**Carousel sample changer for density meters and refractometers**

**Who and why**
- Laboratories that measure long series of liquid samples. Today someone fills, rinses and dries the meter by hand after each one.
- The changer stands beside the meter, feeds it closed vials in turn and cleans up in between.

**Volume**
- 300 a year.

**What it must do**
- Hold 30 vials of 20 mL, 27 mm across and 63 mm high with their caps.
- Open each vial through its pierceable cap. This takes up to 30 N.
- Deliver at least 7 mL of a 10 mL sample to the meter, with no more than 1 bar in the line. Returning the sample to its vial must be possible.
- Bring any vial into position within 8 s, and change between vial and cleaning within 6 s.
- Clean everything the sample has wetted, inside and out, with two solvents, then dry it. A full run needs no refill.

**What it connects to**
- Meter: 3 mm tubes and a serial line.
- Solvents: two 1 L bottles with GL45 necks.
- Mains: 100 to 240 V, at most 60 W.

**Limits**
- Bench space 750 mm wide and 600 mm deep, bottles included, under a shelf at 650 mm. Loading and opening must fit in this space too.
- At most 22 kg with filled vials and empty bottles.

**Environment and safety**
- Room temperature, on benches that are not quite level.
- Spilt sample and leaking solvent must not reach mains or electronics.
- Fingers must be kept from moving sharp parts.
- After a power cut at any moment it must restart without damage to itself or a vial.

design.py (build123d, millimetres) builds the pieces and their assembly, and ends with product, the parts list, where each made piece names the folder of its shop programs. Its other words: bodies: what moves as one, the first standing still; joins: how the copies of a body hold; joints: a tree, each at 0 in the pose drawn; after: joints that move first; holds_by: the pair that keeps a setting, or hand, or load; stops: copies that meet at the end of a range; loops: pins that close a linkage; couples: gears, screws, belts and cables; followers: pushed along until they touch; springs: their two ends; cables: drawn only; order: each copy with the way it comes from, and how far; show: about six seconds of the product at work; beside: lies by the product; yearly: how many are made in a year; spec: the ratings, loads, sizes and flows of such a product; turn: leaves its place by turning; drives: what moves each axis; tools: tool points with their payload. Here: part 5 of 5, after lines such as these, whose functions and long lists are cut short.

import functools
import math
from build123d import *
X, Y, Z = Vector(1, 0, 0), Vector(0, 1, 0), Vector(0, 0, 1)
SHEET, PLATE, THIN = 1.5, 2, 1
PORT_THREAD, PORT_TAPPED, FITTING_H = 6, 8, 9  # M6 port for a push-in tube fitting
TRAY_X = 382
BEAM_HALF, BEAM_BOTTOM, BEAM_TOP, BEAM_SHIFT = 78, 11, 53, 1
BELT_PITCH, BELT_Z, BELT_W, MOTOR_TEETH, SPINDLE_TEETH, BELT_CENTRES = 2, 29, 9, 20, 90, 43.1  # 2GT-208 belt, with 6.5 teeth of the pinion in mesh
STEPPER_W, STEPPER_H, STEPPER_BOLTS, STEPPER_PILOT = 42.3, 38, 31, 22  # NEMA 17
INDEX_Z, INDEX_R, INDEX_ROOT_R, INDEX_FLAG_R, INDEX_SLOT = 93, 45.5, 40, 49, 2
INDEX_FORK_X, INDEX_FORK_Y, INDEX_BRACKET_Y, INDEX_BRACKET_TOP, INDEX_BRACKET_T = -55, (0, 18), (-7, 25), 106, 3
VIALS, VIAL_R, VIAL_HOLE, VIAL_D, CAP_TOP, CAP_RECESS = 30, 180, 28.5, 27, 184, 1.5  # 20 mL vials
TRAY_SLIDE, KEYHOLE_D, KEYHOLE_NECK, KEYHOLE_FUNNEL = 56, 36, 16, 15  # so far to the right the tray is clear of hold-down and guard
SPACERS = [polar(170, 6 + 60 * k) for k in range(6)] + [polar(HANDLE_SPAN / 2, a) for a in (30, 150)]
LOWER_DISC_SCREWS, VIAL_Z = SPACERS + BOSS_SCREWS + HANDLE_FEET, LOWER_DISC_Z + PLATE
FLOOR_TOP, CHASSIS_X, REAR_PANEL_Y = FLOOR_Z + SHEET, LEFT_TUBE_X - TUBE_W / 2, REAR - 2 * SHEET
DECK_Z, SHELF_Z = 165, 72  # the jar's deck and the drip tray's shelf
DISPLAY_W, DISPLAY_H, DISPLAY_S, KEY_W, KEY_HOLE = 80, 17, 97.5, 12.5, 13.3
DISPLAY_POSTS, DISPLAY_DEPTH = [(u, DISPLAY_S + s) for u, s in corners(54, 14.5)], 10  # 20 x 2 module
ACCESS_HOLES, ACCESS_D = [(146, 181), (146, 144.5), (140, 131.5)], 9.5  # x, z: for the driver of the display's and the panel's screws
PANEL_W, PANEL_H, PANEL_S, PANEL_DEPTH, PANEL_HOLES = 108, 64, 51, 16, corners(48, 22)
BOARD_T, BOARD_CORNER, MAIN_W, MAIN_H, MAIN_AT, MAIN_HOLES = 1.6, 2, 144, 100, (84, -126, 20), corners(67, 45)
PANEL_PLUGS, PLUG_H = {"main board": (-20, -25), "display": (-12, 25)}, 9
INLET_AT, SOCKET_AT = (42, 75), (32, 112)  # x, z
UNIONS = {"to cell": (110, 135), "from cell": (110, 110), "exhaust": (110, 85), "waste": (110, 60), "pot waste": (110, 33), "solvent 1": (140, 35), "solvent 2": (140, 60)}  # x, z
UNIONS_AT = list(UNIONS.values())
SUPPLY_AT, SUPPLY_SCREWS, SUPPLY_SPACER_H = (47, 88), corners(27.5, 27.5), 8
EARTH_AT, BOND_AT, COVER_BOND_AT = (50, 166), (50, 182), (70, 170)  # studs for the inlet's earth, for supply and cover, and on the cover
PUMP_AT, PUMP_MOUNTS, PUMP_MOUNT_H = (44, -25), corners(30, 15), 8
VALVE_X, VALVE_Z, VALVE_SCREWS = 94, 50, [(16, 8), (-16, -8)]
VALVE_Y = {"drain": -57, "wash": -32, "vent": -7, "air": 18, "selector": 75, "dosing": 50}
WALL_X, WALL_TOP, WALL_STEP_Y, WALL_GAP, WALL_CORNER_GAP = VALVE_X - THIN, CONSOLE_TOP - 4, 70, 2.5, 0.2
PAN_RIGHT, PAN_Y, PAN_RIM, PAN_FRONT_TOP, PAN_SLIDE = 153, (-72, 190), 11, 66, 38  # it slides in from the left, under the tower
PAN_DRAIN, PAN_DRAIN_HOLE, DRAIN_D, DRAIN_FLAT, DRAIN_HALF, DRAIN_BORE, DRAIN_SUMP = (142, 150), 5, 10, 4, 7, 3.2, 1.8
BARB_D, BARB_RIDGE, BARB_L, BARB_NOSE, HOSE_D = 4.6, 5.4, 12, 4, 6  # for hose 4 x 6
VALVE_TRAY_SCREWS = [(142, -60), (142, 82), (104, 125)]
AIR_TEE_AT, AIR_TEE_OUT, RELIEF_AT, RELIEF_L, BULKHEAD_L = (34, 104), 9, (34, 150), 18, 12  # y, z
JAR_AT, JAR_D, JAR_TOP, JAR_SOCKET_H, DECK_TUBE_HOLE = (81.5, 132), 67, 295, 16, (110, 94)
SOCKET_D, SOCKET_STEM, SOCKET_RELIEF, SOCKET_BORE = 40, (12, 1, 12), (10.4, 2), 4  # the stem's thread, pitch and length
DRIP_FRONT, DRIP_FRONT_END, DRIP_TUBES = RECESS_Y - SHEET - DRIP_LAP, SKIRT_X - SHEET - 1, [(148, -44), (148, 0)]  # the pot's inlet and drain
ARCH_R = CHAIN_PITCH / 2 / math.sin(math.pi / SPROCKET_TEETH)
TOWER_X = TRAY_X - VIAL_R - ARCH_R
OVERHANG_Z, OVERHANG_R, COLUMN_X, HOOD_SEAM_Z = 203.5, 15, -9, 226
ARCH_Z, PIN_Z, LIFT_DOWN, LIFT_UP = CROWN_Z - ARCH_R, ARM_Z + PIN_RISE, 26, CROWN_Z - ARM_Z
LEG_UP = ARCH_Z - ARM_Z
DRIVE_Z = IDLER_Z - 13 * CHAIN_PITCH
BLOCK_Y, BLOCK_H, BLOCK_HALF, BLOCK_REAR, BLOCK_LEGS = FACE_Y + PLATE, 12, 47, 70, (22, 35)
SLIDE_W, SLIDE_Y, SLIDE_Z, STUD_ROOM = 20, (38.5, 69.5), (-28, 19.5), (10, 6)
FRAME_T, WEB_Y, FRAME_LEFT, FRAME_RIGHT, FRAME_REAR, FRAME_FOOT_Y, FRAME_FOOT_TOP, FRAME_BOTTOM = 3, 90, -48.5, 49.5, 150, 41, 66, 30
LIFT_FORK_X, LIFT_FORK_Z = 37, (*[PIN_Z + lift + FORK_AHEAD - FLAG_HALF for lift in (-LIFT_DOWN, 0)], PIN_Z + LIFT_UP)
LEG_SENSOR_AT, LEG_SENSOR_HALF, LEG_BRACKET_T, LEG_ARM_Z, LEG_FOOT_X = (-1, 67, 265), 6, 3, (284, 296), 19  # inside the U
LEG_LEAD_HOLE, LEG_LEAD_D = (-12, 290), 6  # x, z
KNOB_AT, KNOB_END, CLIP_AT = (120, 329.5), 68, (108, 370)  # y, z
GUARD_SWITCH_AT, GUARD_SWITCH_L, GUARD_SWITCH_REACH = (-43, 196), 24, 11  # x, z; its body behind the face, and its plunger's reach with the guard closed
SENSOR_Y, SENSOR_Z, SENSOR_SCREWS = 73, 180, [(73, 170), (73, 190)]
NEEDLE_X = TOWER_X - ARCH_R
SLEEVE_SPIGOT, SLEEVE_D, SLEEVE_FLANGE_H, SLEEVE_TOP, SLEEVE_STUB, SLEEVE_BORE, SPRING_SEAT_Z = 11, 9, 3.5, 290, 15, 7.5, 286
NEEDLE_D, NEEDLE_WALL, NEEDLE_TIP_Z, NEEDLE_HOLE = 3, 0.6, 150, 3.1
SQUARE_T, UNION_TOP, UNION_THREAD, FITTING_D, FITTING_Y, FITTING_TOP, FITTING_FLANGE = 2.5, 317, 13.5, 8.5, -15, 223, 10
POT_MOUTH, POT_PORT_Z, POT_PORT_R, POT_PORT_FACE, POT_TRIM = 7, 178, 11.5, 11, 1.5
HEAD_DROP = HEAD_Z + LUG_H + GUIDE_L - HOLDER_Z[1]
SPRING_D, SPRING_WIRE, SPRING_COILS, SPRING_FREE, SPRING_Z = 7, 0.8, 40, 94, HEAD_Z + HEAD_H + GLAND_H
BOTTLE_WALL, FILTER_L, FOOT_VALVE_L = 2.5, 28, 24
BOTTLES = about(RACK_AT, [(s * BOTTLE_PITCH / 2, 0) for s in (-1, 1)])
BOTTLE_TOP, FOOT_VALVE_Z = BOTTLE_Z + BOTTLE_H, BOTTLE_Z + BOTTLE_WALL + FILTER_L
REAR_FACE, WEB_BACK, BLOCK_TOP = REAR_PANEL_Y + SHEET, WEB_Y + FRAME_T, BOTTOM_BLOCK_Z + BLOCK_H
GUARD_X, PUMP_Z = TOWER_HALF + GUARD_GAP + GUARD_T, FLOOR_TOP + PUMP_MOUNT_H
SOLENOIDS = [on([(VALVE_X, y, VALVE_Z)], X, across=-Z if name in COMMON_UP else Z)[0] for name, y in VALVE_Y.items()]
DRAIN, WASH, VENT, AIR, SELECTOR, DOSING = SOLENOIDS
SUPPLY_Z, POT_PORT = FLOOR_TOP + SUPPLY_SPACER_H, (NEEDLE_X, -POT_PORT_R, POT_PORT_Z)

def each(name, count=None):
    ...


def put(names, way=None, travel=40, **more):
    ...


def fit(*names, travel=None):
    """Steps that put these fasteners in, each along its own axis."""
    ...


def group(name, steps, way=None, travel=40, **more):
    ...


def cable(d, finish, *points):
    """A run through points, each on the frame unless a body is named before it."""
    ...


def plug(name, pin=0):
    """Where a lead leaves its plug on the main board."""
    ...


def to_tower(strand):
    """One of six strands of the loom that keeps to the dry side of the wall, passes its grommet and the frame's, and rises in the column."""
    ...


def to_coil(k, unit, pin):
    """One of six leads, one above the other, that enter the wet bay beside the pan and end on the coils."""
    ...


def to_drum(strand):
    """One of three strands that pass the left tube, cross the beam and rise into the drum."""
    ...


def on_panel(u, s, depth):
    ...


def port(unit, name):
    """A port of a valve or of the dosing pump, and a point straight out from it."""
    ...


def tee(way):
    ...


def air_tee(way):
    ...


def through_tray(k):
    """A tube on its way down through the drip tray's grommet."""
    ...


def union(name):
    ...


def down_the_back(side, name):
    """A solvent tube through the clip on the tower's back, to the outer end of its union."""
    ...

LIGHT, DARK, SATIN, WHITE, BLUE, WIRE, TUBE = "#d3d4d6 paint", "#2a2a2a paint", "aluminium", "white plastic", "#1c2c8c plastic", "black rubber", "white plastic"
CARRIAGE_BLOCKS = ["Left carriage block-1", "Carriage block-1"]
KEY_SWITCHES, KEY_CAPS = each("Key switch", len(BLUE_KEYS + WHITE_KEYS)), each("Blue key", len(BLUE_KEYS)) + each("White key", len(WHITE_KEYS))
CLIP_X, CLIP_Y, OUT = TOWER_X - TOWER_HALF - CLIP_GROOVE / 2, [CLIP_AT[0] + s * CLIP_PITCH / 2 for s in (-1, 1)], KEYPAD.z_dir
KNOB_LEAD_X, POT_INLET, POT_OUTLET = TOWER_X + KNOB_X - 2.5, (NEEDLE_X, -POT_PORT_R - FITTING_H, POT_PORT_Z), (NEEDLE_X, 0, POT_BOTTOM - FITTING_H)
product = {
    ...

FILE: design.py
    "stops": [{"joint": "lift", "at": -LIFT_DOWN, "between": ["Carriage block-1", "Buffer-2"]}, {"joint": "seal", "at": -HEAD_DROP, "between": ["Guide screw-1", "Needle holder-1"]}],
    "loops": [{"between": ["stud", "needle"], "at": [NEEDLE_X, SLIDE_Y[1] - 2, PIN_Z], "axis": [0, 1, 0]}],
    "couples": [
        {"follows": "stepper rotor", "drive": "carousel", "between": ["Motor pulley-1", "Spindle pulley-1"], "belt": "Belt-1"},
        {"follows": "sprocket", "drive": "chain.slide", "ratio": math.degrees(1 / ARCH_R), "between": ["Drive sprocket-1", "Stud link-1"], "belt": "Chain-1"},
        {"follows": "idler", "drive": "sprocket", "between": ["Idler sprocket-1", "Drive sprocket-1"], "belt": "Chain-1"},
    ],
    "followers": [{"joint": "seal", "between": ["Seal pad-1", "Rinse pot-1", "Vial cap-1", "Vial cap-2"], "toward": -1}],
    "springs": [{"copy": "Head spring-1", "from": ["head", [NEEDLE_X, 0, SPRING_Z]], "to": ["needle", [NEEDLE_X, 0, SPRING_SEAT_Z]]}],
    "drives": [
        {"joint": "carousel", "by": ["Stepper-1", "Stepper shaft-1"], "rated": 1.0, "peak": 1.6, "speed": 30, "brake": False},
        {"joint": "chain.slide", "by": ["Gearmotor-1", "Gearmotor shaft-1"], "rated": 80, "peak": 160, "speed": 50, "brake": True},
    ],
    "tools": [{"on": "Needle-1", "at": [NEEDLE_X, 0, NEEDLE_TIP_Z], "payload_kg": 0.05}, {"on": "Lower disc-1", "at": [TRAY_X, 0, VIAL_Z], "payload_kg": 1.1}],
    # Rails: mains 100-240 V, 1.5 A from the inlet (fuse and switch) to the supply, with its earth on a stud of its own, and supply and cover bonded to a second;
    # 24 V, 3.2 A from the supply to the main board's 4 A fuse; 5 V, 0.5 A from the board's converter.
    # 24 V: stepper (A4988, 1.3 A a phase) by "stepper"; gearmotor (DRV8870, 1.1 A peak; its shunt tells the controller its current) by "gearmotor"; pump (MOSFET, 0.25 A) by "pump";
    # air, vent, drain and wash valves (a MOSFET and 0.1 A each) by "console valves"; selector valve and dosing pump (0.25 A) by "solvent valves".
    # 5 V: two index forks by "index forks"; three lift forks, the leg sensor and the speed knob by "tower sensors"; the vial sensor by "vial sensor"; keys and display by "panel"; the meter's serial line by "data".
    # The lift forks tell the needle's height. The leg sensor is dark wherever the two lower ones are dark on the vial's leg, and a broken lead reads as dark too.
    # The carousel turns and solvent is dosed only while the leg sensor is clear and one of those two is dark. After a reset or power cut the chain runs toward the pot until that is so.
    # The controller backs the needle off when the motor's current shows more than the piercing force, or any load above the caps.
    # The 24 V feed of the gearmotor's driver runs through the guard switch, by "guard switch". The controller reads it too, and once the guard has closed the needle waits for a key.
    # The reset key's own line switches both motor drivers off. Without power the vial is vented, and the foot valves shut the solvents in their bottles.
    "cables": [
        cable(2.5, "brown plastic", (INLET_AT[0] - 8, REAR_FACE - 38, INLET_AT[1]), (INLET_AT[0] - 8, 146, 68), (26, 131, 52), (26, 131, SUPPLY_Z + 18)),
        cable(2.5, "blue plastic", (INLET_AT[0], REAR_FACE - 38, INLET_AT[1]), (INLET_AT[0], 146, 68), (36, 131, 52), (36, 131, SUPPLY_Z + 18)),
        cable(2.5, "#7fb020 plastic", (INLET_AT[0] + 8, REAR_FACE - 38, INLET_AT[1] - 6), (INLET_AT[0] + 8, 147, 62), (42, 148, 44), (24, 152, 28), (EARTH_AT[0] - 30, EARTH_AT[1] - 3, 18), (EARTH_AT[0] - 16, EARTH_AT[1], 14)),
        cable(2.5, "#7fb020 plastic", (50, 131, SUPPLY_Z + 18), (51, 135, 50), (52, 152, 48), (22, 166, 34), (BOND_AT[0] - 29, BOND_AT[1] - 3, 19), (BOND_AT[0] - 16, BOND_AT[1], 14)),
        cable(2.5, "#7fb020 plastic", (BOND_AT[0] - 13, BOND_AT[1], FLOOR_TOP + 4), (48, BOND_AT[1], 32), (72, 178, 52), (72, 158, 100), (42, 166, 140), (COVER_BOND_AT[0] - 25, COVER_BOND_AT[1], DECK_Z - 5),
              (COVER_BOND_AT[0] - 16, COVER_BOND_AT[1], DECK_Z - 4)),
        cable(4, WIRE, (64, 131, SUPPLY_Z + 18), (62, 126, 55), (30, 60, 58), (10, 5, 50), (10, -45, 52), (24, -76, 56), *plug("supply")[::-1]),
        cable(3, WIRE, *plug("pump"), (58, -68, 54), (74, -46, 60), (PUMP_AT[0] + 36, PUMP_AT[1] - 3, PUMP_Z + 38), (PUMP_AT[0] + 36, PUMP_AT[1], PUMP_Z + 29)),
        *[cable(2.5, WIRE, *to_coil(k, unit, pin))
          for k, (unit, pin) in enumerate(zip(SOLENOIDS, [("console valves", 3 * k - 4.5) for k in range(4)] + [("solvent valves", s * 1.5) for s in (-1, 1)]))],
        cable(3, WIRE, *plug("gearmotor"), *to_tower(0), (156, 140, 280), (TOWER_X - 8, 139, 343), (TOWER_X - 2, 127, 356), (TOWER_X, WEB_BACK + 22, 347), (TOWER_X, WEB_BACK + 21.5, DRIVE_Z + 95)),
        *[cable(2.5, WIRE, *plug("tower sensors", 3 * k - 6), *to_tower(k + 1), (165, 139 + 3 * k, 213), (207, 134 + 3 * k, 226), *[(215, 138, 338)] * (z > KNOB_AT[1]), (TOWER_X + LIFT_FORK_X, 112, z + 4 * k - 6), (TOWER_X + LIFT_FORK_X, WEB_BACK + 3, z),
                (TOWER_X + LIFT_FORK_X, WEB_Y, z)) for k, z in enumerate(LIFT_FORK_Z)],
        cable(2.5, WIRE, *plug("tower sensors", 3), *to_tower(4), (146, 146, 212), (142, 142, 236), (143, 124, 268), (155, 108, 286), *[(TOWER_X + LEG_LEAD_HOLE[0], y, LEG_LEAD_HOLE[1]) for y in (WEB_BACK + 5, WEB_BACK + 1, WEB_Y - 1, WEB_Y - 5)],
              (TOWER_X - 12, 73, 284), (TOWER_X - 11, 68, 272), *[(TOWER_X + LEG_SENSOR_AT[0] - out, *LEG_SENSOR_AT[1:]) for out in (3, 0)]),
        cable(2.5, WIRE, *plug("tower sensors", 6), *to_tower(5), (165, 151, 213), (214, 148, 230), (KNOB_LEAD_X + 1, KNOB_AT[0] + 3, 300), (KNOB_LEAD_X, KNOB_AT[0], KNOB_AT[1] - 8.5)),
        cable(3, WIRE, *plug("stepper"), *to_drum(0), (338, -27, 76), (344, -33, 85), (350, 2 - BELT_CENTRES, 86), (TRAY_X - STEPPER_W / 2 - 5, -BELT_CENTRES, BEAM_TOP + STEPPER_H - 5)),
        *[cable(2.5, WIRE, *plug("index forks", 3 * k - 1.5), *to_drum(k + 1), (321, -13, 71), (317.5, y - 5, 82), (318.5, y - 1, 90.5), (323.5, y, INDEX_Z + 0.5), (TRAY_X + INDEX_FORK_X, y, INDEX_Z + 0.5)) for k, y in enumerate(INDEX_FORK_Y)],
        cable(2.5, WIRE, *plug("vial sensor"), (154, -104, 56), (162.5, -78, 64), (162.5, -60, 64), (162, 20, 65), (156, 48, 71), (149, 66, 100), (150, SENSOR_Y, 165), (163, SENSOR_Y, SENSOR_Z), (TOWER_X + COLUMN_X + SHEET, SENSOR_Y, SENSOR_Z)),
        cable(2.5, WIRE, *plug("guard switch"), (155, -108, 50), (162.5, -78, 60), (162.5, -60, 60), (162, 20, 61), (157, 48, 65), (153, 62, 74), (143, 72, 105), (136, 73, 165),
              *[(TOWER_X + GUARD_SWITCH_AT[0], BLOCK_Y + GUARD_SWITCH_L + out, GUARD_SWITCH_AT[1] - drop) for out, drop in ((12, 14), (7, 1), (0, 0))]),
        cable(3, WIRE, *plug("data"), (12, -110, 70), (10, 60, 95), (SOCKET_AT[0], 160, SOCKET_AT[1]), (SOCKET_AT[0], REAR_FACE - 12, SOCKET_AT[1])),
        cable(4, WIRE, *plug("panel"), (76, -150, 80), on_panel(PANEL_PLUGS["main board"][0], PANEL_S + PANEL_PLUGS["main board"][1], 45), on_panel(PANEL_PLUGS["main board"][0], PANEL_S + PANEL_PLUGS["main board"][1], PANEL_DEPTH + BOARD_T + PLUG_H)),
        cable(1.2, "grey plastic", *[on_panel(PANEL_PLUGS["display"][0], s, depth) for s, depth in ((PANEL_S + PANEL_PLUGS["display"][1], PANEL_DEPTH + BOARD_T + PLUG_H), (82, 33), (96, 28), (DISPLAY_S + 6, DISPLAY_DEPTH + BOARD_T))]),
        # Fill:    air, vent and drain valves on. Air presses on the vial, and the sample runs through needle and cell to waste.
        # Measure: pump and valves off. The vial is vented, and the tee's check valves hold the sample in the cell.
        # Recover: pump on, valves off. Air runs back through the cell and returns the sample to its vial.
        # Rinse:   needle down in the pot, vent valve on, which shuts the head's line. The dosing pump feeds the chosen solvent into that air, 8 mL in 20 s; without it the air dries the line.
        #          It runs through cell and needle, and falls out of the pot's floor to waste.
        # Wash:    as for the rinse, with the wash valve on. Solvent, then air, run down the needle's outside from the pot's side port.
        # The pump draws through the desiccant and feeds the air valve through a tee, whose other arm leads to the relief valve. That blows off into the wet bay.
        cable(3, TUBE, (*JAR_AT, DECK_Z - SOCKET_STEM[2] - FITTING_H), (JAR_AT[0] - 2, JAR_AT[1] - 5, 130), (46, 40, 118), (PUMP_AT[0] - 11, PUMP_AT[1] + 12, 100), (PUMP_AT[0] - 11, PUMP_AT[1] + 8, PUMP_Z + 65)),
        cable(3, TUBE, (PUMP_AT[0] - 11, PUMP_AT[1] - 8, PUMP_Z + 65), (PUMP_AT[0] - 9, PUMP_AT[1] - 8, 95), (54, -28, 105), (78, -6, 105), *air_tee(-1)[::-1]),
        cable(3, TUBE, *air_tee(1), (76, 66, 112), (60, 64, 130), (56, 44, 145), *[(VALVE_X - RELIEF_L - out, *RELIEF_AT) for out in (6, 0)]),
        cable(3, TUBE, (WALL_X + BULKHEAD_L, *AIR_TEE_AT), (WALL_X + BULKHEAD_L + 3, AIR_TEE_AT[0], AIR_TEE_AT[1] - 0.5), (116, 34, 92), (115, 34, 66), (119, 36, 34), (113, 27, 18), *port(AIR, "common")[::-1]),
        # Air valve to vent valve, whose third port is piped to the exhaust union at the rear, and on to the sealing head
        cable(3, TUBE, *port(AIR, "closed"), (102, 5.5, 84), *port(VENT, "closed")[::-1]),
        cable(3, TUBE, *port(VENT, "open"), (113, 2, 83), (115, 16, 86), (110, 34, 87), (114, 70, 89), *union("exhaust")),
        cable(3, TUBE, *port(VENT, "common"), (112, -2, 18), (124, 20, 18), (122, 70, 24), (121, 94, 44), (120, 97, 80), (112, 91, 132), *[(DECK_TUBE_HOLE[0], DECK_TUBE_HOLE[1] - 2, z) for z in (156, 175)],
              (117, CLIP_Y[0], 235), *[(CLIP_X, CLIP_Y[0], CLIP_AT[1] + step) for step in (-24, -12, 12, 22)], (126, 85, 436), (137, 32, 460), (154, -6, 428), (159, -14, 370),
              ("needle", (NEEDLE_X + 3, FITTING_Y - 1, 275)), ("needle", (NEEDLE_X + 1, FITTING_Y - 1, 250)), ("head", (NEEDLE_X, FITTING_Y, FITTING_TOP))),
        # Sample, in PTFE tube 3 x 2: needle to the meter's cell, and back to the drain valve. For samples near 30 Pa s the meter's own short tube goes straight into the needle's union.
        cable(3, TUBE, ("needle", (NEEDLE_X, 0, UNION_TOP)), ("needle", (NEEDLE_X + 1, 0, UNION_TOP + 25)), (152, 4, 426), (138, 42, 457), (126, 96, 432), *[(CLIP_X, CLIP_Y[1], CLIP_AT[1] + step) for step in (22, 12, -12, -24)], (119, CLIP_Y[1] - 8, 235),
              (DECK_TUBE_HOLE[0], DECK_TUBE_HOLE[1] + 2, 175), (DECK_TUBE_HOLE[0], DECK_TUBE_HOLE[1] + 2, 155), (DECK_TUBE_HOLE[0], 120, 137), *union("to cell")),
        cable(3, TUBE, *port(DRAIN, "common"), (108, -54, 92), (113, -25, 118), (114, 30, 124), (108, 90, 116), *union("from cell")),
        # Waste: from the drain valve; from the pot's floor, falling all the way; and from the pan, under the console to the waste can
        cable(3, TUBE, *port(DRAIN, "closed"), (110, -59, 18), (126, -46, 18), (131, 0, 19), (128, 70, 21), (115, 106, 32), (112, 140, 48), *union("waste")),
        cable(3, TUBE, POT_OUTLET, (NEEDLE_X - 0.5, 0, POT_OUTLET[2] - 5), *through_tray(1), (147, 4, 50), (146, 20, 39), (141, 50, 36.5), (129, 76, 35.5), (124, 100, 34.5), (115, 140, 33.5), *union("pot waste")),
        cable(HOSE_D, TUBE, *[(PAN_DRAIN[0], PAN_DRAIN[1] + DRAIN_HALF + BARB_L + out, z) for out, z in ((0, FLOOR_TOP - DRAIN_FLAT), (4, 7.2), (24, 4), (50, HOSE_D / 2), (110, HOSE_D / 2))]),
        # Rinse line: foot valves, rear unions, selector valve, dosing pump, mixing tee with the air valve's air, wash valve, and on to the drain valve or the pot. No solvent enters the tower.
        *[cable(3, TUBE, (x, y, FOOT_VALVE_Z + FOOT_VALVE_L), (x, y, BOTTLE_TOP + 4), (x, y, BOTTLE_TOP + 10), *bow, *down_the_back(side, name))
          for (x, y), side, name, bow in zip(BOTTLES, (1, -1), ("solvent 1", "solvent 2"), ([(295.5, 240, 334.5), (257, 214, 352), (230, 203, 350), (185, 200, 325)],
                                                                                              [(419, 253, 319), (365, 232, 373), (317, 219, 384.5), (274, 211, 379), (230, 207, 355), (174, 204, 327)]))],
        cable(3, TUBE, *union("solvent 1")[::-1], (128, 156, 44), (121, 142, 64), (117, 116, 80), (112, 86, 84), *port(SELECTOR, "open")[::-1]),
        cable(3, TUBE, *union("solvent 2")[::-1], (126, 157, 66), (112, 138, 72), (103, 112, 82), (102, 85, 84), *port(SELECTOR, "closed")[::-1]),
        cable(3, TUBE, *port(SELECTOR, "common"), (106, 62.5, 16), *port(DOSING, "in")[::-1]),
        cable(3, TUBE, *port(DOSING, "out"), (104, 51, 104), (101, 32, 128), (98, 3, 135), *tee(Y)[::-1]),
        cable(3, TUBE, *port(AIR, "open"), (107, 21, 93), *tee(X)[::-1]),
        cable(3, TUBE, *tee(-X), (104, VALVE_Y["wash"] - 3, 93), *port(WASH, "common")[::-1]),
        cable(3, TUBE, *port(WASH, "open"), (110, -44.5, 17), *port(DRAIN, "open")[::-1]),
        cable(3, TUBE, *port(WASH, "closed"), (111, -30, 18), (130, -34, 25), (145, -43, 42), *through_tray(0)[::-1], (151, -42, 130), (NEEDLE_X, -37, 168), (NEEDLE_X, -25, POT_PORT_Z - 0.5), POT_INLET),
    ],
    "order": [
        *group("base", [put("Beam channel-1"), *fit("Channel nut"), put("Left tube-1", -X), put("Right tube-1", X)]),
        put(each("Rivet nut", 6), -X, 15), put(each("Foot rivet nut", 2), -Z, 15),
        *group("chassis", [put("Chassis-1"), *fit("Floor nut", "Chassis nut"), put(each("Main board standoff") + each("Earth stud", 2), -Z, 12),
                           *group("skirt", [put("Front skirt-1"), *fit("Skirt nut")], -Y), *group("rear panel", [put("Rear panel-1"), *fit("Rear panel nut")], Y)], -X, 60),
        *fit("Chassis bolt"), put("Duct bush-1", -X, 28), put(each("Rubber foot", 2) + each("Tube foot", 2), -Z, 10), *fit("Foot screw", "Tube foot screw"),
        put(each("Foot post", 2), Z, 10), put(each("Foot sleeve", 2), -Z, 50), put(each("Glide nut", 2), Z, 5), put(each("Glide", 2), Z, 18),
        *[step for k in (1, 2) for step in group(f"foot {k}", [put(f"Levelling foot-{k}"), put(f"Foot locknut-{k}", Z, 20)], -Z, 25)],
        *group("carousel drive", [
            put("Beam cover-1"), put("Drum grommet-1", Z, 8),
            *group("housing", [put("Bearing housing-1"), put(["Spindle bearing outer-1", "Spindle bearing inner-1"], -Z, 12), put("Bearing spacer-1", Z, 36),
                               put(["Spindle bearing outer-2", "Spindle bearing inner-2"], Z, 12)], -Z, 80),
            *fit("Housing screw"), put(["Stepper-1", "Stepper shaft-1"], Z, 60), put(each("Wave washer", 2), -Z, 5), put(each("Stepper guide screw", 2), -Z, 10),
            put("Motor pulley-1", -Z), *fit("Pinion set screw"), put("Spindle-1", Z, 70), put("Spindle pulley-1", -Z),
            put("Spindle nut-1", -Z, 15), *fit("Pulley set screw"), put("Index disc-1", Z, 50), *fit("Index screw"),
            put("Belt-1", in_place="wound"),  # slipped over both pulleys with the motor loose
            *fit("Stepper screw"),
            *group("index forks", [put("Fork bracket-1"), put(each("Index fork", 2), X, 20), *fit("Index fork screw")], -X, 30), *fit("Bracket screw"),
            put(each("Drum pillar", 3), Z, 60), *fit("Pillar screw"), put("Drum-1", Z, 90), *fit("Drum screw"),
            put("Hub-1", Z, 30), *fit("Hub set screw", travel=42), put("Thrust post-1", Z, 20), *fit("Post screw"), put("Glide nut-3", Z, 5), put("Glide-3", Z, 18)], Z, 120),
        put(each("Beam shoulder screw", 2), Y, 12), *fit("Beam screw"),
        put("Main board-1", Z, 100), *fit("Main board screw"),
        *group("drip tray", [put("Drip tray-1"), put("Drain spout-1", -Z, 8), put(each("Tray grommet", len(DRIP_TUBES)), Z, 8)], Z, 60), *fit("Drip tray screw"),
        *group("tower", [
            put("Tower frame-1"), put(["Frame grommet-1", "Loom clip-2"], X, 10), put("Lead grommet-1", Y, 8),
            *group("potentiometer", [put("Knob bracket-1"), put(["Potentiometer-1", "Potentiometer shaft-1"], -X, 18), put("Potentiometer nut-1", X, 15)], Y, 20), *fit("Knob bracket screw"),
            *group("idler", [put("Idler sprocket-1"), put(["Idler bearing outer-1", "Idler bearing inner-1"], -Y, 10), put(["Idler bearing outer-2", "Idler bearing inner-2"], Y, 10),
                             put("Idler axle-1", -Y, 30), put("Idler spacer-1", Y, 20)], -Y, 20),
            put("Idler nut-1", Y, 10), put(["Gearmotor-1", "Gearmotor shaft-1"], Y, 30), put(each("Gearmotor washer", 4), -Y, 5), *fit("Gearmotor screw"), put(each("Lift fork", 3), -Y, 20), *fit("Lift fork screw"),
            put("Drive sprocket-1", -Y, 20), *fit("Sprocket set screw"), put(["Chain-1", "Stud link-1"], in_place="threaded"),
            *group("leg sensor", [put("Leg bracket-1"), put("Leg sensor-1", X, 15), *fit("Leg sensor screw")], -Y, 45), *fit("Leg bracket screw"),
            *group("slides", [
                put("Cross slide-1"), put(each("Cross bush", 2), -X, 15), put(each("Cross bush", 4)[2:], X, 15), put(["Stud bearing outer-1", "Stud bearing inner-1"], Y, 10), put("Needle arm-1", -Y, 25), put("Arm dowel-1", -Z, 15),
                put(each("Cross rod", 2), X, 100),
                *[step for k, way in ((1, -X), (2, X)) for step in group(f"carriage block {k}", [put(CARRIAGE_BLOCKS[k - 1]), put(f"Lift bush-{2 * k - 1}", -Z, 15), put(f"Lift bush-{2 * k}", Z, 15)], way, 20)],
                *fit("Cross rod set screw"), put(["Lift flag-1", "Leg flag-1"], Y, 10), *fit("Flag screw", "Leg flag screw"), put(each("Lift rod", 2), Z, 100), put(each("Buffer", 2), -Z, 30), put("Bottom block-1", -Z, 30), put("Top block-1", Z, 20),
                *fit("Lift rod set screw")], -Y, 40),
            *fit("Block screw"), put(each("Stay", 3), Y, 110), put(each("Stay nut", 3), -Y, 6),
            *group("tower cover", [put("Tower face-1"), *fit("Face nut"), put(each("Hood guide", 4), Y, 15), put("Guard switch-1", Y, 15), put("Switch nut-1", -Y, 12), *group("column", [put("Column cover-1"), *fit("Column nut")], Y, 170)], -Y, 190),
            put("Crown washer-1", -Y, 5), put(each("Face washer", 5), -Y, 5), *fit("Face screw", "Crown screw"), put("Tongue-1", -Y, 10), *fit("Tongue screw"),
            *group("hood", [put("Hood-1"), *fit("Hood nut"), *group("back", [put("Tower back-1"), *fit("Back nut")], Y, 10)], Z, 330), *fit("Tower back screw"), put("Knob-1", X, 30),
            *group("hold-down", [put("Sensor bracket-1"), put("Hold-down-1", -Y, 10)], X, 80), put("Vial sensor-1", X, 20), *fit("Sensor screw"),
            *group("needle unit", [
                put("Needle sleeve-1"), put("Needle-1", -Z, 55), put("Square washer-1", Z, 22), put("Tube end-1", Z, 10), put("Union O-ring-1", Z, 10), put("Sample union-1", Z, 26),
                put("Needle holder-1", -Z, 120), *fit("Sleeve set screw"),
                put("Tube strap-1", -Y, 25), *fit("Strap screw"), put("Head spring-1", -Z, 140),
                *group("head", [put("Sealing head-1"), put("Needle O-ring-1", Z, 12), put("Gland-1", Z, 10), *fit("Gland screw", "Air plug"), put("Air fitting-1", Z, 15), put("Fitting plate-1", Z, 25), *fit("Fitting screw"),
                                put("Seal pad-1", -Z, 5)], -Z, 70),
                put("Guide screw-1", Z, 80)], -Y, 70),
            put("Arm clamp-1", Z, 60), *fit("Clamp screw"),

            *group("rinse pot", [put("Pot bracket-1"), put("Rinse pot-1", Z, 75), put("Pot nut-1", -Z, 65), put("Tube fitting-2", -Y, 10), put("Tube fitting-3", -Z, 10)], path=[[0, 0, -42], [0, -80, 0]]), *fit("Pot bracket screw")], Z, 200),
        put(each("Tower bolt"), path=[[-75, 0, 0], [0, 0, 400]]),
        *group("valves", [put("Valve tray-1"), *fit("Valve tray nut"), put(each("Pan nut", len(VALVE_TRAY_SCREWS)), Z, 8), put("Pan drain-1", -Z, 8), put(each("Valve", len(SOLENOIDS) - 1) + ["Dosing pump-1"], X, 65),
                          *fit("Console valve screw"), put("Relief valve-1", X, 22), put(f"Union nut-{len(UNIONS) + 1}", -X, 20), put("Air tee-1", -X, 15), put(f"Union nut-{len(UNIONS) + 2}", X, 15),
                          put("Mixing tee-1", X, 15), *fit("Tee screw"), put(["Loom clip-1", "Wall grommet-1"], -X, 15)], path=[[-PAN_SLIDE, 0, 0], [0, 0, 400]]),
        *fit("Valve tray screw"), put(each("Pump mount", 4), Z, 10), put("Air pump-1", Z, 220), *fit("Pump screw"), put(each("Supply spacer", len(SUPPLY_SCREWS)), Z, 10),
        *[put(each(name, 2), Z, 10) for name in ("Earth lug", "Earth washer", "Earth nut")], put("Supply-1", path=[[0, 0, 15], [-15, 0, 0], [0, 0, 220]]), *fit("Supply screw"), put("Mains inlet-1", Y, 45), *fit("Inlet screw"),
        put(["Data socket-1", *each("Tube union", len(UNIONS_AT))], Y, 15), put("Socket nut-1", path=[[0, -14, 0], [0, 0, 300]]),
        *[put(copy, path=[[0, -14, 0], [107 - x, 0, 0], [0, 0, 400]]) for copy, (x, z) in zip(each("Union nut", len(UNIONS)), UNIONS_AT)],
        *group("console cover", [
            put("Slope cover-1"), *group("keypad plate", [put("Keypad plate-1"), put(each("Panel standoff") + each("Display standoff"), OUT, 20)], -OUT, 30), put("Lid ledge-1", -Z, 5),
            put("Side panel-1", -X, 20), put("Cheek-1", X, 70), put("Partition-1", Y, 20), *group("rear deck", [put("Rear deck-1"), *fit("Deck nut"), put("Earth stud-3", Z, 10)], Y, 130),
            put("Display-1", -OUT, 15), *fit("Display screw"),
            *group("panel board", [put("Panel board-1"), put(KEY_SWITCHES, OUT, 5)], -OUT, 22), *fit("Panel board screw"), put("Overlay-1", OUT, 5), put(KEY_CAPS, OUT, 8), put("Front foil-1", OUT, 5),
            put(each("Blind grommet", len(ACCESS_HOLES)), Y, 8), put("Deck grommet-1", Z, 8), put("Jar socket-1", Z, 15), put("Jar nut-1", -Z, 15), put("Tube fitting-1", -Z, 10),
            *[put(f"{name}-3", -Z, 10) for name in ("Earth lug", "Earth washer", "Earth nut")]], Z, 400),
        *fit("Side screw", "Rear screw"), put("Lid-1", Z, 25), *fit("Lid screw"), put("Tube clip-1", -X, 10), put("Tube clip-2", Y, 10), *fit("Clip screw"),
        put(["Guard pad-1", "Guard washer-1"], -X, 5), put(["Guard pad-2", "Guard washer-2"], X, 5), *group("guard", [put("Guard-1"), put("Guard finger-1", X, 10)], Z, 220),
        *[put(copy, way, 10) for k, way in ((1, -X), (2, X)) for copy in (f"Wave washer-{k + 2}", f"Guard screw-{k}")], put("Guard thumb screw-1", -X, 10),
        put(["Jar-1", "Jar lid-1", "Silica gel-1"], Z, 60),
        *group("rack", [put("Rack trough-1"), put("Rack stand-1", -Z, 10), put("Rack top-1", Z, 10)], Y, 20),
        put(each("Bottle", 2), Z, 70), *[step for k in (1, 2) for step in group(f"dip tube {k}", [put(f"Solvent filter-{k}"), put(f"Foot valve-{k}", Z, 15)], Z, 230)],
        put(each("Bottle cap", 2), Z, 35), put(each("Cap fitting", 2), Z, 15),
        # The loaded tray goes on last, as its user puts it on: down on hub and glides beside the tower, and along them under the hold-down
        *group("tray", [put("Upper disc-1"), put(each("Handle collar", 2), Z, 10), put("Handle-1", Z, 10), put(each("Handle spacer", 2) + each("Tray spacer", len(SPACERS)) + ["Tray boss-1"], -Z, 15), *fit("Upper disc screw"),
                        put("Lower disc-1", -Z, 10), *fit("Lower disc screw"), put(each("Vial", VIALS) + each("Vial cap", VIALS) + each("Sample", VIALS), Z, 50)],
               path=[[TRAY_SLIDE, 0, 0], [0, 0, 300]]),
        put("Drive pin-1", Z, 55),
    ],
    "beside": ["Rack stand-1"],  # the rack stands by itself behind the tray
    "show": [
        {"move": {"carousel": -360 / VIALS}, "seconds": 0.6},
        *[{"move": {"chain.slide": slide, "chain.turn": turn}, "seconds": seconds, "steady": True}
          for slide, turn, seconds in ((LEG_UP, 0, 0.5), (LEG_UP, 180, 0.8), (-LIFT_DOWN, 180, 0.8), (-LIFT_DOWN, 180, 0.4), (LEG_UP, 180, 0.8), (LEG_UP, 0, 0.8), (0, 0, 0.5))],
        {"move": {"carousel": -6 * 360 / VIALS}, "seconds": 1.2},
    ],
    "spec": {"size": [582, None, 402], "grams": 19900, "volts": 230, "watts": 60,
             "loads": [{"on": "Needle-1", "newtons": 30, "way": [0, 0, 1], "at": [NEEDLE_X, 0, NEEDLE_TIP_Z + NEEDLE_D]}],  # piercing a cap
             "flows": [{"of": "water", "bar": 1, "in": [NEEDLE_X, 0, NEEDLE_TIP_Z + 5], "out": [NEEDLE_X, 0, UNION_TOP - 1], "bore": 1.5},
                       {"of": "air", "bar": 1, "in": [NEEDLE_X, FITTING_Y, FITTING_TOP - 1], "out": [NEEDLE_X, 0, POT_OUTLET[2] + 1], "bore": 1}]},
}
